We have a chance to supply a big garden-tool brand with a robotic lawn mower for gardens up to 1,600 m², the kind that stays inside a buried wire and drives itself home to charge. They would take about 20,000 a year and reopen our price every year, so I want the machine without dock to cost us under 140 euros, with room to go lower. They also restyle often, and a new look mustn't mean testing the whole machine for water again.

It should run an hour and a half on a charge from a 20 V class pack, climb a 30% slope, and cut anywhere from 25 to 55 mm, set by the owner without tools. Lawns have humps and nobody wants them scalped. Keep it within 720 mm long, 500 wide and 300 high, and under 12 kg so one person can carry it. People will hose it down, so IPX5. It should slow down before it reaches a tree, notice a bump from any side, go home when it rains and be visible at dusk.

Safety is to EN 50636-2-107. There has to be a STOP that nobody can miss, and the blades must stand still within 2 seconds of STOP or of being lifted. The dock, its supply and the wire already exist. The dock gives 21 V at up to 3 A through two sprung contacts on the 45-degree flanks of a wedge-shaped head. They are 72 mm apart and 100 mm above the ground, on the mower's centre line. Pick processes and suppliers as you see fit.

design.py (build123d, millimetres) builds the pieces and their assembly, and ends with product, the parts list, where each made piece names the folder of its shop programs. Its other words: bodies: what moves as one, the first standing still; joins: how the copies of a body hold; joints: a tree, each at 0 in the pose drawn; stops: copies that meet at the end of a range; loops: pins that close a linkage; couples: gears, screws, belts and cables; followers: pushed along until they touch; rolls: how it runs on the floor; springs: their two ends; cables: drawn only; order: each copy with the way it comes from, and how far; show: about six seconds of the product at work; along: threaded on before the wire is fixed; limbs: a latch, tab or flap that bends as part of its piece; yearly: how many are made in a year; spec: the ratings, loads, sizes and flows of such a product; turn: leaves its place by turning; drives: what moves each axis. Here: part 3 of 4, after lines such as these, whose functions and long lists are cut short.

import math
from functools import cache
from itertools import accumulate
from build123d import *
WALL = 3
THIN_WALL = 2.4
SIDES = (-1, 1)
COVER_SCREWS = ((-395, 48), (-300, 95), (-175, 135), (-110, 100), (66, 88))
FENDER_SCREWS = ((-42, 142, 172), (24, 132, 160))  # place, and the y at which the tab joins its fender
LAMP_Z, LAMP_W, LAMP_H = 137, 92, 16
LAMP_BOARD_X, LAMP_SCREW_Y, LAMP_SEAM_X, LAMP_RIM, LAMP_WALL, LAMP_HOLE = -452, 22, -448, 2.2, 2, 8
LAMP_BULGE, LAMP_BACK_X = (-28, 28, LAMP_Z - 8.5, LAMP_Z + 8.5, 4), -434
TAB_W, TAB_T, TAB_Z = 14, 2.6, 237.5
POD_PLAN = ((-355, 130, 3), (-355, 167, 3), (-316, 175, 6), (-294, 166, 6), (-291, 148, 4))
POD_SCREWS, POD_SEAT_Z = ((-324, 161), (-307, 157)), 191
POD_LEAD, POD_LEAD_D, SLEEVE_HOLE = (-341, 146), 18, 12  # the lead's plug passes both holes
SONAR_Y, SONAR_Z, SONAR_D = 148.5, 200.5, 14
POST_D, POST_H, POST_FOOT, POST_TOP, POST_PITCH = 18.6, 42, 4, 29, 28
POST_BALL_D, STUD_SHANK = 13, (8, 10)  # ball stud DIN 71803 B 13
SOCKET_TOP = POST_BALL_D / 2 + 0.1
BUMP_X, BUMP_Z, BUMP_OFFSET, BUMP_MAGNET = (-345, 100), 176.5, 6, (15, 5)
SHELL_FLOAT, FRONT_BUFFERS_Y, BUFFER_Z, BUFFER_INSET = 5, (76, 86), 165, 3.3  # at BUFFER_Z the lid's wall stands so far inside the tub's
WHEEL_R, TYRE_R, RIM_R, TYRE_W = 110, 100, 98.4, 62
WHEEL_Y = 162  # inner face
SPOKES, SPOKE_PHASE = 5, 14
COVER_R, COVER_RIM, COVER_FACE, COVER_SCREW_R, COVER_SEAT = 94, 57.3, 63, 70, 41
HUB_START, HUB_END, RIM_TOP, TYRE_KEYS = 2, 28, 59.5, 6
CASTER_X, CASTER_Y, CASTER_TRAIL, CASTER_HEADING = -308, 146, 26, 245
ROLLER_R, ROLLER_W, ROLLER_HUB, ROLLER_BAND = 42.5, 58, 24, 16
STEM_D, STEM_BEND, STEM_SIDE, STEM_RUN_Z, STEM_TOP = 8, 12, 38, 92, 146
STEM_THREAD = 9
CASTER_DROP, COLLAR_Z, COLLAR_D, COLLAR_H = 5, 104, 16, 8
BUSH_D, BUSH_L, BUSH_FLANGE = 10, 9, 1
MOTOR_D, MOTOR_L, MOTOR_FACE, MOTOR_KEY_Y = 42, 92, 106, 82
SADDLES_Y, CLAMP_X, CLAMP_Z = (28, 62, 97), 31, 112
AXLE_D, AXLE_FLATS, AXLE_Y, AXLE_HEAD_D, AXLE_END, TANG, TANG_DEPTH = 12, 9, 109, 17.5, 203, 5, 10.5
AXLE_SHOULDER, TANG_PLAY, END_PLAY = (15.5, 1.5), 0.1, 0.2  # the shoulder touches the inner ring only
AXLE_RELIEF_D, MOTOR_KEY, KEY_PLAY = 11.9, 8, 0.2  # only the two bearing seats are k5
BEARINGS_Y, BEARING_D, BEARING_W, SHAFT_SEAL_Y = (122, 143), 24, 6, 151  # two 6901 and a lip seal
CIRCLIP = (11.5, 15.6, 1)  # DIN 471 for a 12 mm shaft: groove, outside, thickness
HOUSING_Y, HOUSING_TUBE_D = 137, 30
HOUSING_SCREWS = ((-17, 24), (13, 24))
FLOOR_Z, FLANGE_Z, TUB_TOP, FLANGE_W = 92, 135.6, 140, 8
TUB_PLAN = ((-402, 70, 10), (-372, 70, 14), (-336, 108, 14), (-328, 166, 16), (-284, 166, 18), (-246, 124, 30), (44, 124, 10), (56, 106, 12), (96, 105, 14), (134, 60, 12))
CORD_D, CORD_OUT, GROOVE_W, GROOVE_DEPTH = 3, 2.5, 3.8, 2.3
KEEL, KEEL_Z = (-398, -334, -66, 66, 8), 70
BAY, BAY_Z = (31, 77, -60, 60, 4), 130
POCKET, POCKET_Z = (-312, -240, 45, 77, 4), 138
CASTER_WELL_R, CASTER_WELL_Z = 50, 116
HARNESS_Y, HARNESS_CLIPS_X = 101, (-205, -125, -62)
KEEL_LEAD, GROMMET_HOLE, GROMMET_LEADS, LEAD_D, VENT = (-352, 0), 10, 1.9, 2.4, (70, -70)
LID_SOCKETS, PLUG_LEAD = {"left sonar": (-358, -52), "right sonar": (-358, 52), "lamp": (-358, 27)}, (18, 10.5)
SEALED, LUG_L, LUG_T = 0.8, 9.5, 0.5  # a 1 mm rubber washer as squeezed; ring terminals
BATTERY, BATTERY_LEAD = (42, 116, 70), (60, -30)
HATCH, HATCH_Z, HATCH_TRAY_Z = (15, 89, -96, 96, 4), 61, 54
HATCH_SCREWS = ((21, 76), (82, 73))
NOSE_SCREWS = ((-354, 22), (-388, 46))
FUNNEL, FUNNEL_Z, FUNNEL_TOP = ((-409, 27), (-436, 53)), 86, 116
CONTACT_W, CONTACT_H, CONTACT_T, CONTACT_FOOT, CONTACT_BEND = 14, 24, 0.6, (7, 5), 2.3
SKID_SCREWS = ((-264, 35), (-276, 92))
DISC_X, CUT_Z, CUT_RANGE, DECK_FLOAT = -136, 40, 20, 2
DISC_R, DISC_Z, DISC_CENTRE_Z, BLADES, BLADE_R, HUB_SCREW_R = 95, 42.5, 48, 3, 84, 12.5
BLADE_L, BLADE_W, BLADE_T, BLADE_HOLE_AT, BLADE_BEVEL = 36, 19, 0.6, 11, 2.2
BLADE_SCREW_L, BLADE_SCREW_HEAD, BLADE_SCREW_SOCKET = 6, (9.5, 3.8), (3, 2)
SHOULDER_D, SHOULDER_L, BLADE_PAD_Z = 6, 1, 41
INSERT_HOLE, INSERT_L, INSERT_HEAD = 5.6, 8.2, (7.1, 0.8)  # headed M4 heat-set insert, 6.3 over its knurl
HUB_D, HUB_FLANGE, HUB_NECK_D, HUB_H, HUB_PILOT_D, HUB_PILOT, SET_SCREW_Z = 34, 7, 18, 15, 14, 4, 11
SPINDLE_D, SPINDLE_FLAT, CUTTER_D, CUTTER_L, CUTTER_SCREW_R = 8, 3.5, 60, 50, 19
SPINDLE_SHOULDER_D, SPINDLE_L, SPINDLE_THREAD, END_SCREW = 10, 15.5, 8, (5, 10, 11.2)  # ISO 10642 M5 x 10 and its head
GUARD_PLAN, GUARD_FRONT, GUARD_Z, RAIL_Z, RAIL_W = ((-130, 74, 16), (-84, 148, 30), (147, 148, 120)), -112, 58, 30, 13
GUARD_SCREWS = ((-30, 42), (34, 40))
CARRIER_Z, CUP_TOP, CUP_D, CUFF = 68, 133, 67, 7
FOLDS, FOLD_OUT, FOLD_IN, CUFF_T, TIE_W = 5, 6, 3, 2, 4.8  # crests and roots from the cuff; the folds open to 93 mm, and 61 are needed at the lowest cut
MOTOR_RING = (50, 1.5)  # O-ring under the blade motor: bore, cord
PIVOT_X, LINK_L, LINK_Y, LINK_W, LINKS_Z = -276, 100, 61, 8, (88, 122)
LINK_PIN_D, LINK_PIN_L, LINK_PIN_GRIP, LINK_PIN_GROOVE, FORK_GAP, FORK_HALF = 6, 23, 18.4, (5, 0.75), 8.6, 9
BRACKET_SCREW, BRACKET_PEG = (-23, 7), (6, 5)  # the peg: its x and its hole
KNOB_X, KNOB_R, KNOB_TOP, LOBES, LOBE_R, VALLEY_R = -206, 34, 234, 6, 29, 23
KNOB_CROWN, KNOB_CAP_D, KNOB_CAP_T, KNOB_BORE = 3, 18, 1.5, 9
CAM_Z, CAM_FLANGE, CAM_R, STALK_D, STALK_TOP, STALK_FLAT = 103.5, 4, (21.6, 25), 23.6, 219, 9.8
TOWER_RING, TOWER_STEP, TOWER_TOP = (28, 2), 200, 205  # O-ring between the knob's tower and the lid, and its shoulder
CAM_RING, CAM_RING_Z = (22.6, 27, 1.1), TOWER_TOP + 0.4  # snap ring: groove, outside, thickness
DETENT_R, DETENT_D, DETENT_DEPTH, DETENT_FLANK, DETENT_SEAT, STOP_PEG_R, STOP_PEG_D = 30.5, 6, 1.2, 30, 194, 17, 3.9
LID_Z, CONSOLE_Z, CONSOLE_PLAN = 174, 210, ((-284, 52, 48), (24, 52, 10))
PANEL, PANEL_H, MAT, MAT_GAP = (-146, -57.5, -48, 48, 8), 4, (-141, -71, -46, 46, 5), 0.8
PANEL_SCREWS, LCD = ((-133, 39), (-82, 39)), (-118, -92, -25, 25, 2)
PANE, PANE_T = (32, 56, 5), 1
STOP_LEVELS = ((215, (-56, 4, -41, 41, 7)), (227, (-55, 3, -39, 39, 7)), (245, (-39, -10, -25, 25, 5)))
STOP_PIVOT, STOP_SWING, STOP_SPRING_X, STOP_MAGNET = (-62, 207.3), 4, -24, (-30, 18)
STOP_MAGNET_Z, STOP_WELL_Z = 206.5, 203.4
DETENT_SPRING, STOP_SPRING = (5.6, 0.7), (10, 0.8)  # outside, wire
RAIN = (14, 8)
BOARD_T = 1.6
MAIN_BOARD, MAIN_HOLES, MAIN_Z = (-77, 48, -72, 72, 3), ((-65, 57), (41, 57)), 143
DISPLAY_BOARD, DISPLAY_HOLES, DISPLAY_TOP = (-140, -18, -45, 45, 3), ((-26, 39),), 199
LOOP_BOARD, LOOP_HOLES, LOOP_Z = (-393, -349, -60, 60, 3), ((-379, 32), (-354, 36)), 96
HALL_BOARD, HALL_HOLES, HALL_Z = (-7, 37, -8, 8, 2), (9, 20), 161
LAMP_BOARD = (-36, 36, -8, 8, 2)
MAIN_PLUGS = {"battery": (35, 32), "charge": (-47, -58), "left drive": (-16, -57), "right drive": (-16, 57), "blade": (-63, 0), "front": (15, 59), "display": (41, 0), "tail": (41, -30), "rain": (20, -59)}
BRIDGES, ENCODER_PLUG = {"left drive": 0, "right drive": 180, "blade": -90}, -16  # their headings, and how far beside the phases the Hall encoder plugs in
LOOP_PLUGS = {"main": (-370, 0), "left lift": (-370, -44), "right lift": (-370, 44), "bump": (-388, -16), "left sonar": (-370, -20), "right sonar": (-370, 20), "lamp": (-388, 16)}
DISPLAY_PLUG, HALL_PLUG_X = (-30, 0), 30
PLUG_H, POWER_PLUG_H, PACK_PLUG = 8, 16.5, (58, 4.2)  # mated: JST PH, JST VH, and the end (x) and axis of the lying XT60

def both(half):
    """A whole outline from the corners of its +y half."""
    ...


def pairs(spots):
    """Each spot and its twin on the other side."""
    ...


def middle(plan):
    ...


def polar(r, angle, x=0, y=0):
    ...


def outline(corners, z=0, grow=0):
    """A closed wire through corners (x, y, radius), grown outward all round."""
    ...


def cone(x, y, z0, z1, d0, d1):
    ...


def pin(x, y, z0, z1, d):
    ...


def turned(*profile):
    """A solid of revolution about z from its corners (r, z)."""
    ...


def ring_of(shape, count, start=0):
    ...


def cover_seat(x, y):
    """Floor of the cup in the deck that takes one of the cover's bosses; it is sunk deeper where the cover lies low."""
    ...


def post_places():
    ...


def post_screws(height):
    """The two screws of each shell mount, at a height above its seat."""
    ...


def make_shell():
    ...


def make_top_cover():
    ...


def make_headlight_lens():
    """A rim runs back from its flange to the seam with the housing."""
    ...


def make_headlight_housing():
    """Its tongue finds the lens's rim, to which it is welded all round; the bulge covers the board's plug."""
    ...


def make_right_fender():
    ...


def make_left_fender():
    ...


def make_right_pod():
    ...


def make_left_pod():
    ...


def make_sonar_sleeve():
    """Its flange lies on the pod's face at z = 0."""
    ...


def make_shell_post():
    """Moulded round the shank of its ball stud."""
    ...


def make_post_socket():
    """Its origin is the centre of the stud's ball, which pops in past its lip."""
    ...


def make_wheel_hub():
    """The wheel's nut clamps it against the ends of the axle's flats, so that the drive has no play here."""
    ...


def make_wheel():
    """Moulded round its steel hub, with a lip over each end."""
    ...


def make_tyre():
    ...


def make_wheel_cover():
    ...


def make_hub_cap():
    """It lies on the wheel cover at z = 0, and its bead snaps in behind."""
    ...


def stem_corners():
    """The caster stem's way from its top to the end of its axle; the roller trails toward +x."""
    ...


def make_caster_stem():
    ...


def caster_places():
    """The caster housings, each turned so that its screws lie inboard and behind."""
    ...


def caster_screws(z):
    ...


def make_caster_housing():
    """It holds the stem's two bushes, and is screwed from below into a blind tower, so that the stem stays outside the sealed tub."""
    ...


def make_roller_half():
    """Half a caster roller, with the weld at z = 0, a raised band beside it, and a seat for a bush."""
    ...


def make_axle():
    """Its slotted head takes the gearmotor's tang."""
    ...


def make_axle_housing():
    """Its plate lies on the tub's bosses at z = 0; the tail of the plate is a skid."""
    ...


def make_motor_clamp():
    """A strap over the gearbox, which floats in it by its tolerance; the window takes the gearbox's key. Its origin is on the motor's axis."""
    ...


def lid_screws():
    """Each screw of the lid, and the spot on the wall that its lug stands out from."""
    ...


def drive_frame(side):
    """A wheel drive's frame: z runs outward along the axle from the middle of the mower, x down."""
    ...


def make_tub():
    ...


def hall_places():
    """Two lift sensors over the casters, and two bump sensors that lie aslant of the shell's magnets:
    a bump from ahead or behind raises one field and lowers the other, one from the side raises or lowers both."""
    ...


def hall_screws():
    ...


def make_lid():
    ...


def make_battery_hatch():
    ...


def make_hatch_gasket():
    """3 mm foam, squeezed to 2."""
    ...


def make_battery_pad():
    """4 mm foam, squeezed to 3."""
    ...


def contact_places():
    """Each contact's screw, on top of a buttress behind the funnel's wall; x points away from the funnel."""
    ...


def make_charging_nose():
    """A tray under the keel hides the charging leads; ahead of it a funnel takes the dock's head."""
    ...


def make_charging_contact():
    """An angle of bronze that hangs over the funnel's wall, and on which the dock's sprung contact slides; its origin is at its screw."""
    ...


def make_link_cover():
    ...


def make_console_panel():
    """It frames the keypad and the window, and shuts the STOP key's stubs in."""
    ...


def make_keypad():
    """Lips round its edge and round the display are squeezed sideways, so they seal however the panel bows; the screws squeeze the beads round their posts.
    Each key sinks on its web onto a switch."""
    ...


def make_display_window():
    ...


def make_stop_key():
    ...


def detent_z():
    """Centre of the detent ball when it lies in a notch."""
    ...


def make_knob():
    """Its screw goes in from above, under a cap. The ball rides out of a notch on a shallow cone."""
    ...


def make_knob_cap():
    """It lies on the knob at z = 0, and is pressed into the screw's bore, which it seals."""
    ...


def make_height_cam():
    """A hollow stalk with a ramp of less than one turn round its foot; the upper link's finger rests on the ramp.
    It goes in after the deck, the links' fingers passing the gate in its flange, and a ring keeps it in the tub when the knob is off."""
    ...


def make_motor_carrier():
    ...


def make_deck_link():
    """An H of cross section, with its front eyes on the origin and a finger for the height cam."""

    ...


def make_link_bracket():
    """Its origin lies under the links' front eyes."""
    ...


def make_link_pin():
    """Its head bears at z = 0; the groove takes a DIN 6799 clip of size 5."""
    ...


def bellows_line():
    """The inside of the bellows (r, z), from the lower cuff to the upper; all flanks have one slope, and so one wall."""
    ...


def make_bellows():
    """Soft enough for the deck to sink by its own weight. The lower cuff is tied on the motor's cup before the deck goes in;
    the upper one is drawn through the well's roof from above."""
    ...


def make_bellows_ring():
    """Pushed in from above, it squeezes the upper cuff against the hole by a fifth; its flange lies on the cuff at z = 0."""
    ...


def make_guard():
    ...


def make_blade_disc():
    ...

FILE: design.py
def make_disc_hub():
    """The disc lies against it at z = 0. A countersunk screw draws it against the spindle's shoulder, and a set screw on the flat turns it."""
    r, sink = SPINDLE_D / 2 + 0.01, END_SCREW[2] / 2
    with BuildPart() as hub:
        with BuildSketch(Plane.XZ) as section:
            outside = (HUB_PILOT_D / 2, -HUB_PILOT), (HUB_PILOT_D / 2, 0), (HUB_D / 2, 0), (HUB_D / 2, HUB_FLANGE), (HUB_NECK_D / 2, HUB_FLANGE), (HUB_NECK_D / 2, HUB_H)
            Polygon((r, sink - r - HUB_PILOT), (sink, -HUB_PILOT), *outside, (r, HUB_H), align=None)
            chamfer([section.vertices().sort_by_distance((*outside[k], 0))[0] for k in (0, 2, 3, 5)], 0.4)
        revolve(axis=Axis.Z)
        with Locations((0, 0, HUB_FLANGE)), PolarLocations(HUB_SCREW_R, BLADES, 30):
            Hole(2, HUB_FLANGE)  # M4
        add(Plane.XZ * pin(0, SET_SCREW_Z, -HUB_NECK_D / 2, 0, 4), mode=Mode.SUBTRACT)  # M4
    return hub.part


def make_blade():
    """It swings about the origin; both long edges are ground from below."""
    with BuildPart() as blade:
        with BuildSketch(Plane.YZ.offset(-BLADE_HOLE_AT)):
            half = BLADE_W / 2
            Polygon((-half, BLADE_T), (BLADE_BEVEL - half, 0), (half - BLADE_BEVEL, 0), (half, BLADE_T), align=None)
        extrude(amount=BLADE_L, dir=(1, 0, 0))
        Hole(SHOULDER_D / 2 + 0.15)
    return blade.part


def blade_screw_head():
    (d, height), r = BLADE_SCREW_HEAD, SHOULDER_D / 2
    return [(1.77, 0), (r, 0), (r, SHOULDER_L), (d / 2, SHOULDER_L), (d / 2, height - 1), (d / 2 - 1.15, height), (0, height)]

def make_blade_screw():
    """M4 with a shoulder that seats at z = 0, and a hexagon socket."""
    with BuildPart() as screw:
        with BuildSketch(Plane.XZ):
            Polygon((0, -BLADE_SCREW_L), (1.5, -BLADE_SCREW_L), (2, 0.5 - BLADE_SCREW_L), (2, -1), (1.77, -1), *blade_screw_head(), align=None)
        revolve(axis=Axis.Z)
        with BuildSketch(Plane.XY.offset(BLADE_SCREW_HEAD[1])):
            RegularPolygon(BLADE_SCREW_SOCKET[0] / 2, 6, major_radius=False)
        extrude(amount=-BLADE_SCREW_SOCKET[1], mode=Mode.SUBTRACT)
    return screw.part


# ================================================================ Boards and springs


def bare_board(plan, holes):
    x0, x1, y0, y1, r = plan
    with BuildPart() as board:
        with BuildSketch():
            with Locations(((x0 + x1) / 2, (y0 + y1) / 2)):
                RectangleRounded(x1 - x0, y1 - y0, r)
            with Locations(*holes):
                Circle(1.6, mode=Mode.SUBTRACT)
        extrude(amount=BOARD_T)
    return board.part


def make_main_board():
    return bare_board(MAIN_BOARD, pairs(MAIN_HOLES))


def make_display_board():
    return bare_board(DISPLAY_BOARD, pairs(PANEL_SCREWS + DISPLAY_HOLES))


def make_loop_board():
    return bare_board(LOOP_BOARD, pairs(LOOP_HOLES))


def make_hall_board():
    return bare_board(HALL_BOARD, [(x, 0) for x in HALL_HOLES])


def make_lamp_board():
    return bare_board(LAMP_BOARD, [(side * LAMP_SCREW_Y, 0) for side in SIDES])


def tube(outer, inner, length):
    with BuildPart() as ring:
        with BuildSketch():
            Circle(outer / 2)
            if inner:
                Circle(inner / 2, mode=Mode.SUBTRACT)
        extrude(amount=length)
    return ring.part


def detent_spring_length():
    outer, wire = DETENT_SPRING
    return round(detent_z() - DETENT_SEAT - math.sqrt((DETENT_D / 2) ** 2 - (outer / 2 - wire) ** 2), 1)


def make_detent_spring():
    outer, wire = DETENT_SPRING
    return tube(outer, outer - 2 * wire, detent_spring_length())


def make_stop_spring():
    outer, wire = STOP_SPRING
    return tube(outer, outer - 2 * wire, STOP_LEVELS[-1][0] - THIN_WALL - CONSOLE_Z)


# ================================================================ Bought parts


def pan_screw(d, length, head_d, head_h, point):
    with BuildPart() as screw:
        with BuildSketch(Plane.XZ):
            tip = (0.1 * d, -length) if point else (0.39 * d, -length), (d / 2, (0.8 if point else 0.12) * d - length)
            Polygon((0, -length), *tip, (d / 2, 0), (head_d / 2, 0), (head_d / 2, 0.55 * head_h), (0.33 * head_d, head_h), (0, head_h), align=None)
        revolve(axis=Axis.Z)
        with Locations((0, 0, head_h)), PolarLocations(0, 2, angular_range=180):
            Box(0.55 * head_d, 0.22 * d, head_h, mode=Mode.SUBTRACT)
    return screw.part


@cache
def make_tapping_screw(d, length):
    return pan_screw(d, length, 1.9 * d, 0.83 * d, True)


@cache
def make_machine_screw(d, length):
    return pan_screw(d, length, *{3: (5.6, 2.4), 4: (8, 3.1)}[d], False)


def make_nut(d, flats, height, insert=0):
    with BuildPart() as nut:
        with BuildSketch():
            RegularPolygon(flats / 2, 6, major_radius=False)
        extrude(amount=height)
        if insert:
            add(cone(0, 0, height, height + insert, 0.94 * flats, 0.8 * flats))
        Hole(d / 2)
    return nut.part


def make_clip(groove, outer, thick):
    with BuildPart() as clip:
        with BuildSketch():
            Circle(outer / 2)
            Circle(groove / 2, mode=Mode.SUBTRACT)
            Polygon((0, -0.42 * groove), (outer, -0.62 * groove), (outer, 0.62 * groove), (0, 0.42 * groove), align=None, mode=Mode.SUBTRACT)
        extrude(amount=thick)
    return clip.part


def make_split_ring(groove, outer, thick):
    with BuildPart() as clip:
        add(tube(outer, groove, thick))
        Box(outer, 2, 2 * thick, align=(Align.MIN, Align.CENTER, Align.CENTER), mode=Mode.SUBTRACT)
    return clip.part


def make_set_screw():
    return revolved((0, 0), (2, 0), (2, -4.5), (1.55, -5), (0, -5))


def make_insert():
    """Drawn at the root of its knurl. Its lower face is at z = 0, and its head lies on top of the boss, so that it cannot pull through."""
    r, (head_d, head_h) = INSERT_HOLE / 2 + 0.02, INSERT_HEAD
    return revolved((2.1, 0), (r, 0), (r, INSERT_L), (head_d / 2, INSERT_L), (head_d / 2, INSERT_L + head_h), (2, INSERT_L + head_h), (2, 1.2), (2.1, 1.2))


def make_end_screw():
    d, length, head_d = END_SCREW
    with BuildPart() as screw:
        add(turned((0, 0), (head_d / 2, 0), (d / 2, (d - head_d) / 2), (d / 2, 0.5 - length), (d / 2 - 0.5, -length), (0, -length)))
        with BuildSketch():
            RegularPolygon(1.5, 6, major_radius=False)
        extrude(amount=-2, mode=Mode.SUBTRACT)
    return screw.part


def make_collar():
    with BuildPart() as collar:
        add(tube(COLLAR_D, STEM_D, COLLAR_H))
        add(Plane.YZ * pin(0, COLLAR_H / 2, 0, COLLAR_D / 2, 4), mode=Mode.SUBTRACT)  # M4
    return collar.part


def make_o_ring(bore, cord):
    with BuildPart() as ring:
        Torus((bore + cord) / 2, cord / 2)
    return ring.part


def make_ball_stud():
    """Its collar stands on z = 0."""
    (d, length), r = STUD_SHANK, POST_BALL_D / 2
    with BuildPart() as stud:
        add(turned((0, -length), (d / 2, -length), (d / 2, 0), (r, 0), (r, 2), (3.2, 4), (3.2, POST_H - POST_TOP), (0, POST_H - POST_TOP)))
        with Locations((0, 0, POST_H - POST_TOP)):
            Sphere(r)
    return stud.part


def make_ball():
    with BuildPart() as ball:
        Sphere(DETENT_D / 2)
    return ball.part


def revolved(*profile):
    with BuildPart() as part:
        with BuildSketch(Plane.XZ):
            Polygon(*profile, align=None)
        revolve(axis=Axis.Z)
    return part.part


def make_shaft_seal():
    r = AXLE_D / 2
    return revolved((r - 0.2, 1.5), (r + 1.5, 1.5), (r + 2, 4.5), (r + 4, 4.5), (r + 4, 0), (BEARING_D / 2 + 0.1, 0), (BEARING_D / 2 + 0.1, 6), (r + 0.8, 6))


def make_bush():
    bore, seat = STEM_D / 2 + 0.15, BUSH_D / 2 + 0.04
    return revolved((bore, BUSH_FLANGE), (7.5, BUSH_FLANGE), (7.5, 0), (seat, 0), (seat, -BUSH_L), (bore, -BUSH_L))


def make_grommet(hole, wall, leads):
    """It comes on its leads, whose ends pass the hole; this squeezes it round them, so that it grips and seals them."""
    r = hole / 2 + 0.5
    with BuildPart() as grommet:
        add(turned((0, -2), (r - 0.5, -2), (r + 0.5, -0.6), (r + 0.5, 0), (r, 0), (r, wall), (r + 1.6, wall), (r + 1.6, wall + 1.5), (0, wall + 1.5)))
        with Locations(*((0, y) for y in leads)):
            Hole(LEAD_D / 2)
    return grommet.part


def make_cable_tie():
    r = bellows_line()[0][0] + CUFF_T - 0.1
    with BuildPart() as tie:
        add(tube(2 * r + 2.4, 2 * r, TIE_W))
        with Locations((r + 3, 0, TIE_W / 2)):
            Box(5, 8, TIE_W + 1)
    return tie.part


def make_panel_socket(thread, reach, flange, nose):
    """Its flange bears at z = 0, with the thread for its nut below and its nose above; flange and nose: diameter, top."""
    (flange_r, flange_z), (nose_r, nose_z) = ((d / 2, z) for d, z in (flange, nose))
    return revolved((0, -reach), (thread / 2, -reach), (thread / 2, 0), (flange_r, 0), (flange_r, flange_z), (nose_r, flange_z), (nose_r, nose_z - 0.6), (nose_r - 0.6, nose_z), (0, nose_z))


def make_angled_plug():
    """An M8 plug whose coupling ring stands on z = 0; its lead leaves toward +x."""
    with BuildPart() as plug:
        add([turned((4, 0), (5.2, 0), (5.2, 7), (4.6, 7), (4.6, 15), (0, 15), (0, 6), (4, 6)), Plane.YZ * cone(0, PLUG_LEAD[1], 0, PLUG_LEAD[0], 7.6, 5.5)])
    return plug.part


def make_ring_terminal():
    """Its barrel points to +x."""
    with BuildPart() as terminal:
        with BuildSketch():
            Circle(2.75)
            Rectangle(LUG_L, 2.4, align=(Align.MIN, Align.CENTER))
            Circle(1.6, mode=Mode.SUBTRACT)
        extrude(amount=LUG_T)
        add(Plane.YZ * pin(0, 1.6, LUG_L - 4.5, LUG_L, 3))
    return terminal.part


def make_post_spacer():
    """Its sleeve stands on the seat, so that the screw squeezes the post's foot by 0.5 and no more."""
    sleeve = POST_FOOT - 0.5
    return revolved((2.1, 0), (2.7, 0), (2.7, sleeve), (4.5, sleeve), (4.5, sleeve + 0.8), (2.1, sleeve + 0.8))


def make_vent():
    return revolved((0, 3), (5, 3), (6, 2), (6, 0), (2.6, 0), (2.6, -WALL), (3.1, -WALL), (2.1, -5), (1.2, -5), (1.2, 1.5), (0, 1.5))


def make_lid_seal():
    path = outline(both(TUB_PLAN), TUB_TOP - GROOVE_DEPTH + CORD_D / 2, CORD_OUT)
    with BuildPart() as cord:
        with BuildSketch(Plane(path @ 0, z_dir=path % 0)):
            Circle(CORD_D / 2)
        sweep(path=path)
    return cord.part


def make_gearmotor():
    """Brushless motor and planetary gearbox, with the output face at z = 0 and a key on top of the gearbox."""
    r = MOTOR_D / 2
    with BuildPart() as case:
        add(turned((4.05, 0), (r - 1, 0), (r, -1), (r, -47), (r - 1.5, -47), (r - 1.5, -49), (r, -49), (r, 10 - MOTOR_L), (r - 2, 10 - MOTOR_L), (r - 3, -MOTOR_L), (0, -MOTOR_L), (0, -16), (4.05, -16)))
        with Locations((-r, 0, MOTOR_KEY_Y - MOTOR_FACE)):
            Box(5, MOTOR_KEY, MOTOR_KEY)
    return case.part


def make_gearmotor_shaft():
    with BuildPart() as shaft:
        add(pin(0, 0, -15.9, 13, 8))
        with Locations(*((side * (TANG / 2 + 2), 0, 10) for side in SIDES)):
            Box(4, 10, 15, mode=Mode.SUBTRACT)
    return shaft.part


def make_blade_motor():
    """Its face is at z = 0, with four M4 holes 6 deep and a 22 mm pilot."""
    r, neck = CUTTER_D / 2, SPINDLE_SHOULDER_D / 2 + 0.05
    with BuildPart() as case:
        add(turned((neck, -2.5), (11, -2.5), (11, 0), (r, 0), (r, CUTTER_L - 3), (r - 3, CUTTER_L), (0, CUTTER_L), (0, CUTTER_L - 3), (4.05, CUTTER_L - 3), (4.05, 39), (15.5, 39), (15.5, 9), (neck, 9)))
        add(ring_of(pin(CUTTER_SCREW_R, 0, 0, 6, 4), 4, 45), mode=Mode.SUBTRACT)
    return case.part


def spindle_steps():
    """The spindle's shoulder and its end, from the motor's face."""
    shoulder = DISC_CENTRE_Z + HUB_H - CARRIER_Z
    return shoulder, shoulder - SPINDLE_L


def make_blade_rotor():
    """Its end is tapped M5, and its flat is a pocket that stops short of the end."""
    r, neck, (shoulder, end) = SPINDLE_D / 2, SPINDLE_SHOULDER_D / 2, spindle_steps()
    with BuildPart() as rotor:
        add(turned((0, end), (r - 0.4, end), (r, end + 0.4), (r, shoulder), (neck, shoulder), (neck, 9.1), (15, 9.1), (15, 38.9), (r, 38.9), (r, CUTTER_L - 4), (0, CUTTER_L - 4)))
        add(pin(0, 0, end, end + SPINDLE_THREAD, END_SCREW[0]), mode=Mode.SUBTRACT)
        with Locations((0, SPINDLE_FLAT + 1, shoulder - HUB_H + SET_SCREW_Z)):
            Box(SPINDLE_D, 2, 6, mode=Mode.SUBTRACT)
    return rotor.part


def make_battery():
    with BuildPart() as pack:
        with BuildSketch():
            RectangleRounded(*BATTERY[:2], 9)
        extrude(amount=BATTERY[2])
        chamfer(pack.faces().sort_by(Axis.Z)[-1].edges(), 2)
        # The funnel of its connector finds the socket in the bay's roof
        funnel = turned((0, 0), (9, 0), (9, -2), (7.2, -2), (5.1, -4.5), (5.1, -11), (0, -11))
        add(Pos(BATTERY_LEAD[0] - middle(BAY)[0], BATTERY_LEAD[1], BATTERY[2]) * funnel, mode=Mode.SUBTRACT)
    return pack.part


def make_lcd():
    with BuildPart() as lcd:
        with BuildSketch():
            Rectangle(LCD[1] - LCD[0] - 1, 2 * LCD[3] + 4)
        extrude(amount=6)
    return lcd.part


# ================================================================ Assembly


def down(spots, z=None):
    """Places of screws that are driven downward."""
    return [Pos(spot[0], spot[1], spot[2] if z is None else z) for spot in spots]


def up(spots, z=None):
    return [place * Rot(180, 0, 0) for place in down(spots, z)]


def on_drives(*ys):
    return [drive_frame(side) * Pos(0, 0, y) for side in SIDES for y in ys]


def on_casters(place):
    return [Pos(CASTER_X, side * CASTER_Y) * Rot(0, 0, CASTER_HEADING) * place for side in SIDES]


def on_roller(y):
    """A place on the roller's axle, with z along it."""
    return Pos(CASTER_TRAIL, y, ROLLER_R) * Rot(-90, 0, 0)


def on_disc(r, z, count, start):
    return [Pos(*polar(r, start + k * 360 / count, DISC_X), z) * Rot(0, 0, start + k * 360 / count) for k in range(count)]


def on_pins(depth):
    """The eight link pins, heads outward: four in the brackets, then four in the carrier."""
    return [Pos(x, side * (LINK_Y + FORK_HALF - depth), z) * Rot(-side * 90, 0, 0) for x in (PIVOT_X, PIVOT_X + LINK_L) for z in LINKS_Z for side in SIDES]


def on_pods(depth):
    return [Pos(SONAR_X + depth, side * SONAR_Y, SONAR_Z) * Rot(0, -90, 0) for side in SIDES]


def terminal_places():
    """Ring terminals on the two charging contacts and on the two rain electrodes."""
    on_contacts = [place * Pos(0, 0, CONTACT_T) * Rot(0, 0, -side * 90) for side, place in zip(SIDES, contact_places())]
    return on_contacts + [place * Rot(0, 0, 90) for place in up(pairs([RAIN]), CONSOLE_Z - WALL)]


FLIP = Rot(180, 0, 0)
SONAR_X = POD_PLAN[0][0] - 0.5
MOTOR_Z, HUB_Z, BATTERY_Z = CARRIER_Z + WALL, DISC_CENTRE_Z + WALL, BAY_Z - BATTERY[2]
DETENT_X, PLUG_Z = KNOB_X - DETENT_R, LID_Z + SEALED + 3
LAMP_FRAME = Pos(LAMP_BOARD_X + BOARD_T, 0, LAMP_Z) * Rot(0, -90, 0) * Rot(0, 0, 90)

if __name__ == "__main__":
    short_screw, long_screw, small_screw = make_tapping_screw(3.9, 13), make_tapping_screw(3.9, 16), make_tapping_screw(2.9, 9.5)
    m4_screw, post_spacer, set_screw, terminal = make_machine_screw(4, 10), make_post_spacer(), make_set_screw(), make_ring_terminal()
    wheel_hub, caster_housing = make_wheel_hub(), make_caster_housing()
    wheel, tyre, wheel_cover, hub_cap, axle, housing = make_wheel(), make_tyre(), make_wheel_cover(), make_hub_cap(), make_axle(), make_axle_housing()
    gearmotor, gearmotor_shaft, clamp, stem, roller_half = make_gearmotor(), make_gearmotor_shaft(), make_motor_clamp(), make_caster_stem(), make_roller_half()
    link, bracket, link_pin, blade, blade_screw = make_deck_link(), make_link_bracket(), make_link_pin(), make_blade(), make_blade_screw()
    post, socket, sleeve, contact, hall_board = make_shell_post(), make_post_socket(), make_sonar_sleeve(), make_charging_contact(), make_hall_board()
    outer_ring, inner_ring, shaft_seal, o_ring, circlip = tube(BEARING_D, 16.4, BEARING_W), tube(15.8, AXLE_D, BEARING_W), make_shaft_seal(), make_o_ring(30, 2), make_split_ring(*CIRCLIP)
    wheel_washer, wheel_nut, bush, collar, roller_washer, stem_magnet = tube(16, 8.4, 1.6), make_nut(8, 13, 6.8, 2.4), make_bush(), make_collar(), tube(15, STEM_D - 0.04, 1), tube(16, 4.3, 5)
    e_clip, insert, bump_magnet, sonar = make_clip(5, 11, 0.7), make_insert(), tube(BUMP_MAGNET[0], 0, BUMP_MAGNET[1]), tube(SONAR_D, 0, 9)
    motor_screw, electrode, electrode_nut, axle_washer = make_machine_screw(4, 8), make_machine_screw(3, 10), make_nut(3, 5.5, 2.4, 1.6), tube(12, 4.3, 1)
    lid_socket, socket_nut, shell_plug, socket_seal, electrode_seal = make_panel_socket(8, 10, (12, 3), (8, 8.5)), make_nut(8, 13, 4), make_angled_plug(), tube(12, 8, 1), tube(7, 3, 1)
    assembly = Compound(children=[
        make_tub(),  # Tub-1
        make_lid(),  # Lid-1
        make_lid_seal(),  # Lid seal-1
        *[place * long_screw for place in down([spot for spot, _, _ in lid_screws()], TUB_TOP + WALL)],  # Lid screw
        Pos(*KEEL_LEAD, KEEL_Z) * make_grommet(GROMMET_HOLE, WALL, (-GROMMET_LEADS, GROMMET_LEADS)),  # Grommet-1
        *[place * socket_seal for place in down(LID_SOCKETS.values(), LID_Z)],  # Lid socket seal
        *[place * lid_socket for place in down(LID_SOCKETS.values(), LID_Z + SEALED)],  # Lid socket
        *[place * socket_nut for place in up(LID_SOCKETS.values(), LID_Z - WALL)],  # Lid socket nut
        *[place * shell_plug for place in down(LID_SOCKETS.values(), PLUG_Z)],  # Shell plug
        Pos(*VENT, LID_Z) * make_vent(),  # Vent-1
        # Battery and underside
        Pos(*middle(BAY), BATTERY_Z) * make_battery(),  # Battery-1
        Pos(*BATTERY_LEAD, BAY_Z) * FLIP * make_panel_socket(12, 11, (17, 1.5), (10, 10.5)),  # Battery socket-1
        Pos(*BATTERY_LEAD, BAY_Z + WALL) * make_nut(12, 18, 6),  # Battery socket nut-1
        make_battery_hatch(),  # Battery hatch-1
        Pos(*middle(BAY), HATCH_TRAY_Z + WALL) * make_battery_pad(),  # Battery pad-1
        Pos(*middle(BAY), HATCH_Z + WALL) * make_hatch_gasket(),  # Hatch gasket-1
        *[place * long_screw for place in up(pairs(HATCH_SCREWS), HATCH_Z)],  # Hatch screw
        make_charging_nose(),  # Charging nose-1
        *[place * short_screw for place in up(pairs(NOSE_SCREWS), KEEL_Z - WALL)],  # Nose screw
        *[place * Pos(0, 0, CONTACT_T) * FLIP * contact for place in contact_places()],  # Charging contact
        *[place * Pos(0, 0, CONTACT_T + LUG_T) * small_screw for place in contact_places()],  # Contact screw
        *[place * terminal for place in terminal_places()],  # Ring terminal
        make_link_cover(),  # Link cover-1
        *[place * short_screw for place in up(pairs(SKID_SCREWS), FLOOR_Z - WALL)],  # Link cover screw
        # Wheel drives
        *[place * gearmotor for place in on_drives(MOTOR_FACE)],  # Gearmotor
        *[place * gearmotor_shaft for place in on_drives(MOTOR_FACE)],  # Gearmotor shaft
        *[place * clamp for place in down(pairs([(0, MOTOR_KEY_Y)]), WHEEL_R)],  # Motor clamp
        *[place * short_screw for place in down(pairs([(-CLAMP_X, MOTOR_KEY_Y), (CLAMP_X, MOTOR_KEY_Y)]), CLAMP_Z + WALL)],  # Clamp screw
        *[place * housing for place in on_drives(HOUSING_Y)],  # Axle housing
        *[place * o_ring for place in on_drives(HOUSING_Y - 0.75)],  # O-ring
        *[place * Pos(x, y, WALL) * short_screw for place in on_drives(HOUSING_Y) for x, y in pairs(HOUSING_SCREWS)],  # Housing screw
        *[place * outer_ring for place in on_drives(*BEARINGS_Y)],  # Bearing outer ring
        *[place * inner_ring for place in on_drives(*BEARINGS_Y)],  # Bearing inner ring
        *[place * axle for place in on_drives(AXLE_Y)],  # Axle
        *[place * circlip for place in on_drives(BEARINGS_Y[1] + BEARING_W + END_PLAY)],  # Circlip
        *[place * shaft_seal for place in on_drives(SHAFT_SEAL_Y)],  # Shaft seal
        *[place * wheel_hub for place in on_drives(WHEEL_Y)],  # Wheel hub
        *[place * wheel for place in on_drives(WHEEL_Y)],  # Wheel
        *[place * tyre for place in on_drives(WHEEL_Y)],  # Tyre
        *[place * Rot(0, 0, -SPOKE_PHASE) * wheel_cover for place in on_drives(WHEEL_Y)],  # Wheel cover
        *[place * spot * FLIP * short_screw for place in on_drives(WHEEL_Y + COVER_SEAT - WALL) for spot in PolarLocations(COVER_SCREW_R, SPOKES, -SPOKE_PHASE)],  # Wheel cover screw
        *[place * wheel_washer for place in on_drives(WHEEL_Y + HUB_END)],  # Wheel washer
        *[place * wheel_nut for place in on_drives(WHEEL_Y + HUB_END + 1.6)],  # Wheel nut
        *[place * hub_cap for place in on_drives(WHEEL_Y + COVER_FACE)],  # Hub cap
        # Casters
        *[place * caster_housing for place in caster_places()],  # Caster housing
        *[place * short_screw for place in up(caster_screws(CASTER_WELL_Z - WALL))],  # Caster screw
        *[place * bush for place in on_casters(Pos(0, 0, CASTER_WELL_Z - WALL) * FLIP) + on_casters(Pos(0, 0, STEM_TOP - CASTER_DROP - BUSH_FLANGE))],  # Caster bush
        *[place * stem for place in on_casters(Pos())],  # Caster stem
        *[place * collar for place in on_casters(Pos(0, 0, COLLAR_Z))],  # Collar
        *[place * set_screw for place in on_casters(Pos(STEM_D / 2 + 5, 0, COLLAR_Z + COLLAR_H / 2) * Rot(0, 90, 0))],  # Collar screw
        *[place * stem_magnet for place in on_casters(Pos(0, 0, STEM_TOP))],  # Stem magnet
        *[place * make_machine_screw(4, 12) for place in on_casters(Pos(0, 0, STEM_TOP + 5))],  # Stem screw
        *[place * roller_half for place in on_casters(on_roller(0)) + on_casters(on_roller(0) * FLIP)],  # Roller half
        *[place * Pos(0, 0, ROLLER_HUB - BUSH_FLANGE) * bush for place in on_casters(on_roller(0)) + on_casters(on_roller(0) * FLIP)],  # Roller bush
        *[place * roller_washer for place in on_casters(on_roller(-ROLLER_HUB - 1.2))],  # Roller washer
        *[place * axle_washer for place in on_casters(on_roller(ROLLER_HUB + 0.3))],  # Roller end washer
        *[place * motor_screw for place in on_casters(on_roller(ROLLER_HUB + 1.3))],  # Roller screw
        # Deck
        *[place * bracket for place in down(pairs([(PIVOT_X, LINK_Y)]), 0)],  # Link bracket
        *[place * short_screw for place in up(pairs([(PIVOT_X + BRACKET_SCREW[0], LINK_Y + end * BRACKET_SCREW[1]) for end in SIDES]), POCKET_Z - WALL)],  # Bracket screw
        *[Pos(PIVOT_X, 0, z) * link for z in LINKS_Z],  # Deck link
        *[place * link_pin for place in on_pins(0)],  # Link pin
        *[place * e_clip for place in on_pins(LINK_PIN_GRIP + 0.72)],  # E-clip
        Pos(DISC_X, 0, 0) * make_motor_carrier(),  # Motor carrier-1
        Pos(DISC_X, 0, 0) * make_bellows(),  # Bellows-1
        Pos(DISC_X, 0, CUP_TOP - 1.2 - TIE_W) * make_cable_tie(),  # Bellows tie-1
        Pos(DISC_X, 0, bellows_line()[-1][1]) * make_bellows_ring(),  # Bellows ring-1
        Pos(DISC_X, 0, MOTOR_Z - 0.55) * make_o_ring(*MOTOR_RING),  # Motor ring-1
        Pos(DISC_X, 0, MOTOR_Z) * make_blade_motor(),  # Blade motor-1
        Pos(DISC_X, 0, MOTOR_Z) * make_blade_rotor(),  # Blade rotor-1
        *[place * FLIP * motor_screw for place in on_disc(CUTTER_SCREW_R, CARRIER_Z, 4, 45)],  # Motor screw
        Pos(DISC_X, 0, HUB_Z) * make_disc_hub(),  # Disc hub-1
        Pos(DISC_X, SPINDLE_FLAT + 5, HUB_Z + SET_SCREW_Z) * Rot(-90, 0, 0) * set_screw,  # Hub set screw-1
        Pos(DISC_X, 0, HUB_Z - HUB_PILOT) * FLIP * make_end_screw(),  # Hub end screw-1
        Pos(DISC_X, 0, 0) * make_guard(),  # Guard-1
        *[Pos(DISC_X, 0, 0) * place * long_screw for place in up(pairs(GUARD_SCREWS), GUARD_Z)],  # Guard screw
        Pos(DISC_X, 0, 0) * make_blade_disc(),  # Blade disc-1
        *[place * FLIP * m4_screw for place in on_disc(HUB_SCREW_R, DISC_CENTRE_Z, BLADES, 30)],  # Disc screw
        *[place * insert for place in on_disc(BLADE_R, BLADE_PAD_Z, BLADES, 180)],  # Insert
        *[place * blade for place in on_disc(BLADE_R, CUT_Z, BLADES, 180)],  # Blade
        *[place * FLIP * blade_screw for place in on_disc(BLADE_R, BLADE_PAD_Z, BLADES, 180)],  # Blade screw
        # Cutting height
        Pos(KNOB_X, 0, TOWER_STEP + TOWER_RING[1] / 2) * make_o_ring(*TOWER_RING),  # Tower ring-1
        Pos(KNOB_X, 0, 0) * make_height_cam(),  # Height cam-1
        Pos(KNOB_X, 0, CAM_RING_Z) * make_split_ring(*CAM_RING),  # Cam ring-1
        Pos(KNOB_X, 0, 0) * make_knob(),  # Knob-1
        Pos(KNOB_X, 0, STALK_TOP + WALL) * short_screw,  # Knob screw-1
        Pos(KNOB_X, 0, KNOB_TOP - KNOB_CAP_T) * make_knob_cap(),  # Knob cap-1
        Pos(DETENT_X, 0, DETENT_SEAT) * make_detent_spring(),  # Detent spring-1
        Pos(DETENT_X, 0, detent_z()) * make_ball(),  # Detent ball-1
        # Console
        make_console_panel(),  # Console panel-1
        make_keypad(),  # Keypad-1
        Pos(*middle(LCD), CONSOLE_Z + PANEL_H - PANE_T) * make_display_window(),  # Display window-1
        make_stop_key(),  # Stop key-1
        Pos(STOP_SPRING_X, 0, CONSOLE_Z) * make_stop_spring(),  # Stop spring-1
        Pos(*STOP_MAGNET, STOP_MAGNET_Z) * tube(8, 0, 3),  # Stop magnet-1
        *[place * electrode_seal for place in down(pairs([RAIN]), CONSOLE_Z)],  # Electrode seal
        *[place * electrode for place in down(pairs([RAIN]), CONSOLE_Z + SEALED)],  # Rain electrode
        *[place * electrode_nut for place in up(pairs([RAIN]), CONSOLE_Z - WALL - LUG_T)],  # Electrode nut
        # Boards
        Pos(0, 0, MAIN_Z) * make_main_board(),  # Main board-1
        Pos(0, 0, LOOP_Z) * make_loop_board(),  # Loop board-1
        *[place * small_screw for place in down(pairs(MAIN_HOLES), MAIN_Z + BOARD_T) + down(pairs(LOOP_HOLES), LOOP_Z + BOARD_T)],  # Board screw
        Pos(0, 0, DISPLAY_TOP - BOARD_T) * make_display_board(),  # Display board-1
        Pos(*middle(LCD), DISPLAY_TOP) * make_lcd(),  # LCD-1
        *[place * small_screw for place in up(pairs(PANEL_SCREWS + DISPLAY_HOLES), DISPLAY_TOP - BOARD_T)],  # Display screw
        *[place * hall_board for place in hall_places()],  # Hall board
        *[place * small_screw for place in up(hall_screws())],  # Hall screw
        # Shell
        *[place * post for place in post_places()],  # Shell post
        *[place * Pos(0, 0, POST_TOP) * make_ball_stud() for place in post_places()],  # Ball stud
        *[place * post_spacer for place in down(post_screws(0))],  # Post spacer
        *[place * short_screw for place in down(post_screws(POST_FOOT + 0.3))],  # Post screw
        make_shell(),  # Shell-1
        *[place * Pos(0, 0, POST_H) * socket for place in post_places()],  # Post socket
        *[place * short_screw for place in up(post_screws(POST_H + SOCKET_TOP - WALL))],  # Socket screw
        *[Pos(x, 0, BUMP_Z) * bump_magnet for x in BUMP_X],  # Bump magnet
        make_top_cover(),  # Top cover-1
        *[place * short_screw for place in up(pairs([(x, y, cover_seat(x, y) - WALL) for x, y in COVER_SCREWS]))],  # Cover screw
        make_left_fender(),  # Left fender-1
        make_right_fender(),  # Right fender-1
        *[place * long_screw for place in up(pairs(FENDER_SCREWS), TAB_Z - WALL)],  # Fender screw
        make_left_pod(),  # Left pod-1
        make_right_pod(),  # Right pod-1
        *[place * small_screw for place in up(pairs(POD_SCREWS), POD_SEAT_Z - WALL)],  # Pod screw
        *[place * sleeve for place in on_pods(0)],  # Sonar sleeve
        *[place * sonar for place in on_pods(7.8)],  # Ultrasonic transducer
        make_headlight_lens(),  # Headlight lens-1
        LAMP_FRAME * make_lamp_board(),  # Lamp board-1
        *[LAMP_FRAME * place * small_screw for place in up([(side * LAMP_SCREW_Y, 0, 0) for side in SIDES])],  # Lamp screw

        make_headlight_housing(),  # Headlight housing-1
        Pos(LAMP_BACK_X - LAMP_WALL, 0, LAMP_Z) * Rot(0, 90, 0) * make_grommet(LAMP_HOLE, LAMP_WALL, (0,)),  # Lamp grommet-1
    ])


# ================================================================ Product


def copies(name, *numbers):
    return [f"{name}-{k}" for k in numbers]


def each(name, count):
    return copies(name, *range(1, count + 1))


def made(name, material, finish, **more):
    return name, {"folder": name.lower().replace(" ", "_"), "material": material, "finish": finish, **more}


def bought(what, *names, **more):
    return [(name, {"bought": what, **more}) for name in names]


def tapped(d, pitch, start, end, male=False):
    return {"male": male, "d": d, "pitch": pitch, "from": list(start), "to": list(end)}


def locked(what, length, grams, *names):
    """M4 screws that turn or shake."""
    return bought(f"{what} M4 x {length}, A2, with locking patch DIN 267-28", *names, material="stainless steel 304", grams=grams, threads=[tapped(4, 0.7, (0, 0, 0), (0, 0, -length), True)])


def put(what, way=None, travel=30, **more):
    step = {"put": [what] if isinstance(what, str) else what, **more}
    return {**step, "from": list(way), "travel": travel} if way else step


def group(name, *steps):
    return {"group": name, "steps": list(steps)}


def hinge(name, on, at, axis, **more):
    return {"name": name, "type": "hinge", "on": on, "moves": name, "at": list(at), "axis": list(axis), **more}


def lead(d, *spots, finish="black rubber"):
    """A cable through spots (x, y, z), each on the chassis unless it names another body."""
    points = [Vector(spot[:3]) for spot in spots]
    ways = [((points[min(k + 1, len(points) - 1)] - p).normalized() if k < len(points) - 1 else Vector()) + ((p - points[k - 1]).normalized() if k else Vector()) for k, p in enumerate(points)]
    return {"d": d, "finish": finish, "through": [[(*spot, "chassis")[3], [round(v, 1) for v in p], [round(v, 2) for v in way.normalized()]] for spot, p, way in zip(spots, points, ways)]}


def link_angle(drop):
    return round(math.degrees(math.asin(drop / LINK_L)), 2)


def on_post(k, height):
    return list((post_places()[k - 1] * Pos(0, 0, height)).position)


def main_plug(name, rise=0):
    power = name in ("charge", *BRIDGES)
    return (*MAIN_PLUGS[name], MAIN_Z + BOARD_T + (POWER_PLUG_H if power else PLUG_H) + rise)


def encoder_plug(name, rise=0):
    return (*polar(ENCODER_PLUG, BRIDGES[name], *MAIN_PLUGS[name]), MAIN_Z + BOARD_T + PLUG_H + rise)


def loop_plug(name, rise=0):
    return (*LOOP_PLUGS[name], LOOP_Z + BOARD_T + PLUG_H + rise)


def hall_plug(k, drop=0):
    return tuple((hall_places()[k] * Pos(HALL_PLUG_X, 0, BOARD_T + PLUG_H + drop)).position)


UP, DOWN, AHEAD, BEHIND = (0, 0, 1), (0, 0, -1), (-1, 0, 0), (1, 0, 0)
HANDS = ((1, -1, "left"), (2, 1, "right"))
BLACK, GRAPHITE, WHITE = "#1d1c1f plastic", "#2a2a2d plastic", "#ecede6 plastic"
WHEEL_MOTOR = "brushless motor 42 mm, 20 V 20 W, with Hall encoder and planetary gear 139:1"
BLADE_MOTOR = "brushless motor 60 mm, 20 V 60 W, 2300 rpm, with Hall encoder and sealed bearings"
POST_LEAN = round(math.degrees(math.asin(SHELL_FLOAT / (POST_H - POST_FOOT))), 2)
ROLLER_AXIS = Vector(*polar(1, CASTER_HEADING + 90), 0)


def drive_steps(k, side, hand):
    """No press force crosses the balls: the inboard bearing goes onto the axle by its inner ring and into the housing by its outer,
    the outboard one by both rings at once. Then the housing is screwed to the tub."""
    out, inward = (0, side, 0), (0, -side, 0)
    bearing = lambda n: copies("Bearing outer ring", n) + copies("Bearing inner ring", n)
    return [
        group(f"{hand} shaft", put(f"Axle-{k}"), put(bearing(2 * k - 1), out, 90)),
        group(f"{hand} axle", put(f"Axle housing-{k}"), put(f"@{hand} shaft", inward, 100), put(bearing(2 * k), out, 70),
              put(f"Circlip-{k}", out, 60), put(f"Shaft seal-{k}", out, 60), put(f"O-ring-{k}", inward, 35)),
        put(f"@{hand} axle", out, 40),
        put(copies("Housing screw", *range(4 * k - 3, 4 * k + 1)), out),
    ]


def caster_steps(k, side, hand):
    return [
        group(f"{hand} swivel", put(f"Caster housing-{k}"), put(f"Caster bush-{k}", DOWN, 15), put(f"Caster bush-{k + 2}", UP, 15)),
        group(f"{hand} caster", put(f"Caster stem-{k}"), put(f"Collar-{k}", UP, 50), put(f"Collar screw-{k}", (*polar(1, CASTER_HEADING), 0), 10), put(f"@{hand} swivel", UP, 40),
              put(f"Stem magnet-{k}", UP), put(f"Stem screw-{k}", UP), put(f"Roller washer-{k}", ROLLER_AXIS, 60)),
        put(f"@{hand} caster", DOWN, 70),
        put(copies("Caster screw", 2 * k - 1, 2 * k), DOWN, 15),
        group(f"{hand} roller", put(f"Roller half-{k}"), put(f"Roller half-{k + 2}", -ROLLER_AXIS), put(f"Roller bush-{k}", ROLLER_AXIS, 15), put(f"Roller bush-{k + 2}", -ROLLER_AXIS, 15)),
        put(f"@{hand} roller", ROLLER_AXIS, 60),
        put(f"Roller end washer-{k}", ROLLER_AXIS, 10),
        put(f"Roller screw-{k}", ROLLER_AXIS, 15),
    ]


def wheel_steps(k, side, hand):
    out = (0, side, 0)
    return [
        # The wheel is moulded round its hub, and the tread onto the wheel, not pushed on
        group(f"{hand} wheel", put(f"Wheel hub-{k}"), put(f"Wheel-{k}", out, 40), put(f"Tyre-{k}", out, 70), put(f"Wheel cover-{k}", out), put(copies("Wheel cover screw", *range(SPOKES * (k - 1) + 1, SPOKES * k + 1)), (0, -side, 0), 60)),
        put(f"@{hand} wheel", out, 80),
        put(f"Wheel washer-{k}", out, 45),
        put(f"Wheel nut-{k}", out, 45),
        put(f"Hub cap-{k}", out, 15),
    ]


def pin_steps(first):
    """Four link pins go in from outside, and take their clips."""
    sides = [(side, (first + k - 1, first + k + 1)) for k, side, _ in HANDS]
    return [step for side, numbers in sides for step in (put(copies("Link pin", *numbers), (0, side, 0)), put(copies("E-clip", *numbers), AHEAD, 12))]


def pod_steps(k, side, hand):
    pod = f"{hand.capitalize()} pod-1"
    return [group(f"{hand} pod", put(pod), put(f"Sonar sleeve-{k}", AHEAD, 15), put(f"Ultrasonic transducer-{k}", AHEAD, 15)), put(f"@{hand} pod", UP, 40)]


def both_hands(steps):
    return [step for hand in HANDS for step in steps(*hand)]


def drive_lead(k, side, hand):
    x, y = MAIN_PLUGS[f"{hand} drive"]
    round_board = (-28, 3, 117), (-51, 17, 125), (-42, 55, 130), (-40, 80, 142), (-34, 87, 169), (x - 5, abs(y) + 11, 177)
    return lead(4.5, (-8, side * (MOTOR_FACE - MOTOR_L), 116), *((sx, side * sy, sz) for sx, sy, sz in round_board), main_plug(f"{hand} drive", 4), main_plug(f"{hand} drive"))


def encoder_lead(k, side, hand):
    x, y, _ = encoder_plug(f"{hand} drive")
    round_board = (-8, MOTOR_FACE - MOTOR_L, 108), (-28, 3, 111), (-55, 15, 122), (-47, 55, 128), (-46, 80, 141), (-41, 83, 162), (x - 2, abs(y) + 8, 168)
    return lead(3, *((sx, side * sy, sz) for sx, sy, sz in round_board), encoder_plug(f"{hand} drive", 4), encoder_plug(f"{hand} drive"))


def at_plug(name):
    """The last two spots of a lead from the shell."""
    (x, y), (reach, rise) = LID_SOCKETS[name], PLUG_LEAD
    return (x + reach + 9, y, PLUG_Z + rise), (x + reach, y, PLUG_Z + rise)


def sonar_lead(k, side, hand):
    """Its loop on the lid lets the shell rise far enough for a hand to reach the plug."""
    x, y = POD_LEAD
    under_shell = [(SONAR_X + 7.8, SONAR_Y, SONAR_Z), (x - 1, SONAR_Y - 1, SONAR_Z - 3), (x + 4, y - 2, 189), (x + 12, y - 8, 182), (x + 28, y - 16, 181)]
    return lead(LEAD_D, *((sx, side * sy, sz, "shell") for sx, sy, sz in under_shell), (-272, side * 116, 180), (-256, side * 92, 180), (-274, side * 70, 183), (-308, side * 54, 187), *at_plug(f"{hand} sonar"))


def service_loop(y, name):
    """A hairpin in the nose, and the way down onto the front board: the lid can rise 150 mm with its leads plugged."""
    x, end = LOOP_PLUGS[name]
    return (-325, y, 148), (-281, y, 149), (-269, y, 137), (-281, y, 125), (-335, y, 126), (x + 10, end, 124), loop_plug(name, 8), loop_plug(name)


def socket_lead(name, lane):
    x, y = LID_SOCKETS[name]
    return lead(LEAD_D, (x, y, LID_Z + SEALED - 10), (x, y, 160), (x + 9, (2 * y + lane) / 3, 146), *service_loop(lane, name))


def terminal_end(k, beyond=0):
    return tuple((terminal_places()[k - 1] * Pos(LUG_L + beyond, 0, 1.6)).position)


def lift_lead(k, side, hand):
    lane = [(-312, 107, 136), (-324, 84, 141), (-340, 58, 144), (-338, 42, 147)]
    return lead(LEAD_D, hall_plug(k - 1), hall_plug(k - 1, 4), *((x, side * y, z) for x, y, z in lane), *service_loop(side * 36, f"{hand} lift"))


def charge_lead(k, side, hand):
    """From a contact's terminal under the keel, through its grommet and along the left wall."""
    (gx, gy), y = KEEL_LEAD, side * GROMMET_LEADS
    harness = [(-343, -26, 90), (-338, -52, 108), (-322, -84, 122), (-270, -87, 126), *((cx, -HARNESS_Y, 111) for cx in HARNESS_CLIPS_X), (-48, -96, 128), (-52, -84, 164), (-49, -67, 176)]
    way = [terminal_end(k), (-406.5, side * 25, FUNNEL_TOP - 6), (-405.5, side * 17, 94), (-404.5, side * 10, 76), (-392, side * 4, 65.5), (gx - 15, y, 64.3), (gx - 5, y, 64.6), (gx, y, KEEL_Z + 2), (gx, y, KEEL_Z + 6), (gx + 2, y - 4, KEEL_Z + 13)]
    return lead(LEAD_D, *way, *((hx, hy, hz + 1.3 * side) for hx, hy, hz in harness), main_plug("charge", 4), main_plug("charge"), finish="red plastic" if side > 0 else "black plastic")


def rain_lead(k, side, hand):
    loop = (10, -27, 202), (-4, -31, 189), (-50, -38, 186), (-60, -32, 181), (-50, -26, 177), (0, -30, 177), (MAIN_PLUGS["rain"][0], -52, 170)
    return lead(1.4, terminal_end(k + 2), terminal_end(k + 2, 3), *((x, y, z + side) for x, y, z in loop), main_plug("rain", 5), main_plug("rain"))


def battery_lead():
    (x, y), (end, rise), plug_y = BATTERY_LEAD, PACK_PLUG, MAIN_PLUGS["battery"][1]
    z = MAIN_Z + BOARD_T + rise
    return lead(5, (x, y, BAY_Z + 11), (x + 1, y, BAY_Z + 17), (x + 14, y + 5, 161), (x + 36, y + 24, 155), (end + 30, plug_y - 9, z), (end + 9, plug_y, z), (end, plug_y, z), (MAIN_BOARD[1], plug_y, z))


product = {
    "name": "Robotic lawn mower",
    "yearly": 20000,
    "pieces": dict([
        made("Shell", "ASA", BLACK),
        made("Top cover", "ASA", WHITE),
        *[made(name, "ASA", BLACK) for name in ("Left fender", "Right fender", "Left pod", "Right pod", "Console panel")],
        made("Knob", "ASA", WHITE),
        made("Knob cap", "TPE", WHITE),
        made("Stop key", "ASA", "#c0282e plastic"),
        made("Headlight lens", "PC", "clear"),
        made("Headlight housing", "PC", BLACK),
        made("Display window", "PC", "clear"),
        made("Keypad", "silicone", "#55575c rubber"),
        made("Sonar sleeve", "silicone", "black rubber"),
        made("Shell post", "rubber NR", "black rubber"),
        made("Bellows", "rubber EPDM", "black rubber"),
        made("Tyre", "TPE", "#1f1f20 rubber"),
        made("Post socket", "TPU", "black rubber"),
        made("Height cam", "acetal (POM)", GRAPHITE),
        *[made(name, "ABS", BLACK) for name in ("Wheel", "Wheel cover")],
        *[made(name, "PP", BLACK) for name in ("Hub cap", "Roller half", "Bellows ring")],
        *[made(name, "PP-GF30", GRAPHITE) for name in ("Tub", "Charging nose", "Link cover", "Motor carrier", "Guard")],
        made("Lid", "PC-ABS", BLACK),
        made("Battery hatch", "PA6-GF30", BLACK),
        *[made(name, "PA6-GF30", GRAPHITE) for name in ("Axle housing", "Caster housing", "Motor clamp", "Deck link", "Link bracket", "Blade disc")],
        *[made(name, "foam", "black rubber") for name in ("Hatch gasket", "Battery pad")],
        made("Caster stem", "stainless steel 304", "stainless steel", threads=[tapped(4, 0.7, (0, 0, STEM_TOP), (0, 0, STEM_TOP - STEM_THREAD)), tapped(4, 0.7, stem_corners()[-1], (CASTER_TRAIL, ROLLER_HUB + 0.3 - STEM_THREAD, ROLLER_R))]),
        made("Axle", "stainless steel 303", "stainless steel"),
        made("Wheel hub", "sintered steel", "zinc steel"),
        made("Disc hub", "aluminium 6061-T6", "black anodised aluminium"),
        made("Link pin", "stainless steel 304", "stainless steel"),
        made("Blade", "stainless steel 420", "stainless steel"),
        made("Blade screw", "bolt steel 23MnB4", "zinc steel"),  # its thread takes a locking patch after plating
        made("Charging contact", "phosphor bronze", "nickel"),
        *[made(name, "stainless steel 304", "stainless steel") for name in ("Detent spring", "Stop spring")],
        *[made(name, "FR4", "green") for name in ("Main board", "Display board", "Loop board", "Hall board")],
        made("Lamp board", "FR4", "white"),
        *bought(WHEEL_MOTOR, "Gearmotor", finish="steel", grams=560),
        *bought(WHEEL_MOTOR, "Gearmotor shaft", finish="steel", grams=11),
        *bought(BLADE_MOTOR, "Blade motor", finish="aluminium", grams=300,
                threads=[tapped(4, 0.7, (*polar(CUTTER_SCREW_R, a), 0), (*polar(CUTTER_SCREW_R, a), 6)) for a in range(45, 360, 90)]),
        *bought(BLADE_MOTOR, "Blade rotor", finish="steel", grams=130, threads=[tapped(5, 0.8, (0, 0, spindle_steps()[1]), (0, 0, spindle_steps()[1] + SPINDLE_THREAD))]),
        *bought("lithium-ion battery pack 20 V 5 Ah 90 Wh, 5S2P, with protection board and thermistor", "Battery", finish="#2f5fa8 plastic", grams=600),
        *bought("graphic LCD module 128 x 64, 3.3 V, SPI", "LCD", finish="#8c9a8a plastic", material="glass", grams=12),
        *bought("sealed ultrasonic transducer 14 mm, 40 kHz", "Ultrasonic transducer", finish="black paint", grams=3),
        *bought("sealed ball bearing 6901-2RS, 12 x 24 x 6", "Bearing outer ring", "Bearing inner ring", material="bearing steel 100Cr6", finish="steel", grams=5.5),
        *bought("radial shaft seal 12 x 24 x 6", "Shaft seal", material="rubber NBR", finish="black rubber", grams=3),
        *bought("endless seal cord 3 mm", "Lid seal", material="silicone", finish="#d9622b rubber", grams=12),
        *bought("sealing grommet for two 2.4 mm leads, for a 10 mm hole in a 3 mm wall", "Grommet", material="rubber EPDM", finish="black rubber", grams=0.7),
        *bought("sealing grommet for a 2.4 mm lead, for an 8 mm hole in a 2 mm wall", "Lamp grommet", material="rubber EPDM", finish="black rubber", grams=0.4),
        *bought("M8 panel socket, IP67, 3 poles", "Lid socket", finish="nickel", grams=4, threads=[tapped(8, 0.5, (0, 0, 0), (0, 0, -10), True), tapped(8, 1, (0, 0, 3), (0, 0, 8.5), True)]),
        *bought("M8 angled plug, IP67, 3 poles", "Shell plug", finish="black plastic", grams=3, threads=[tapped(8, 1, (0, 0, 0), (0, 0, 6))]),
        *bought("blind-mate panel socket, 3 poles, 20 A", "Battery socket", finish="black plastic", grams=5, threads=[tapped(12, 1, (0, 0, 0), (0, 0, -11), True)]),
        *bought("sealing washer 8 x 12 x 1", "Lid socket seal", material="rubber EPDM", finish="black rubber", grams=0.08),
        *bought("sealing washer 3 x 7 x 1", "Electrode seal", material="rubber EPDM", finish="black rubber", grams=0.04),
        *bought("crimped ring terminal M3", "Ring terminal", material="brass C360", finish="nickel", grams=0.3),
        *bought("cable tie 4.8 mm, UV black", "Bellows tie", material="PA6", finish="black plastic", grams=1.6, flexible=True),
        *bought("flanged spacer 4.2 x 5.4 x 3.5", "Post spacer", material="stainless steel 304", grams=0.6),
        *bought("barbed vent plug with membrane, for a 5 mm hole", "Vent", material="silicone", finish="black rubber", grams=0.4),
        *bought("flanged plain bush 8.3 x 10 x 10, with crush ribs", "Caster bush", "Roller bush", material="acetal (POM)", finish="#55575c plastic", grams=0.6),
        *bought("DIN 705 A shaft collar 8 mm", "Collar", material="stainless steel 304", grams=9, threads=[tapped(4, 0.7, (COLLAR_D / 2, 0, COLLAR_H / 2), (STEM_D / 2, 0, COLLAR_H / 2))]),
        *bought("DIN 471 circlip 12 x 1", "Circlip", material="spring steel", finish="blackened steel", grams=0.5, flexible=True),
        *bought("flat wire snap ring for a 24 mm shaft", "Cam ring", material="stainless spring steel 301", finish="stainless steel", grams=1.4, flexible=True),
        *bought("pot magnet 16 x 5 with a 4.3 mm bore", "Stem magnet", material="steel", finish="nickel", grams=7),
        *bought("push-on retaining washer for an 8 mm shaft", "Roller washer", material="stainless steel 304", grams=1),
        *bought("ISO 7093 washer M4", "Roller end washer", material="stainless steel 304", grams=0.8),
        *bought("DIN 71803 B ball stud 13", "Ball stud", material="steel", finish="zinc steel", grams=17),
        *bought("ORING 30x2", "O-ring"),
        *bought("ORING 28x2", "Tower ring"),
        *bought("ORING 50x1.5", "Motor ring"),
        *bought("MAGNET 15x5", "Bump magnet"),
        *bought("MAGNET 8x3", "Stop magnet"),
        *bought("BALL 6", "Detent ball"),
        *bought("DIN6799 5", "E-clip"),
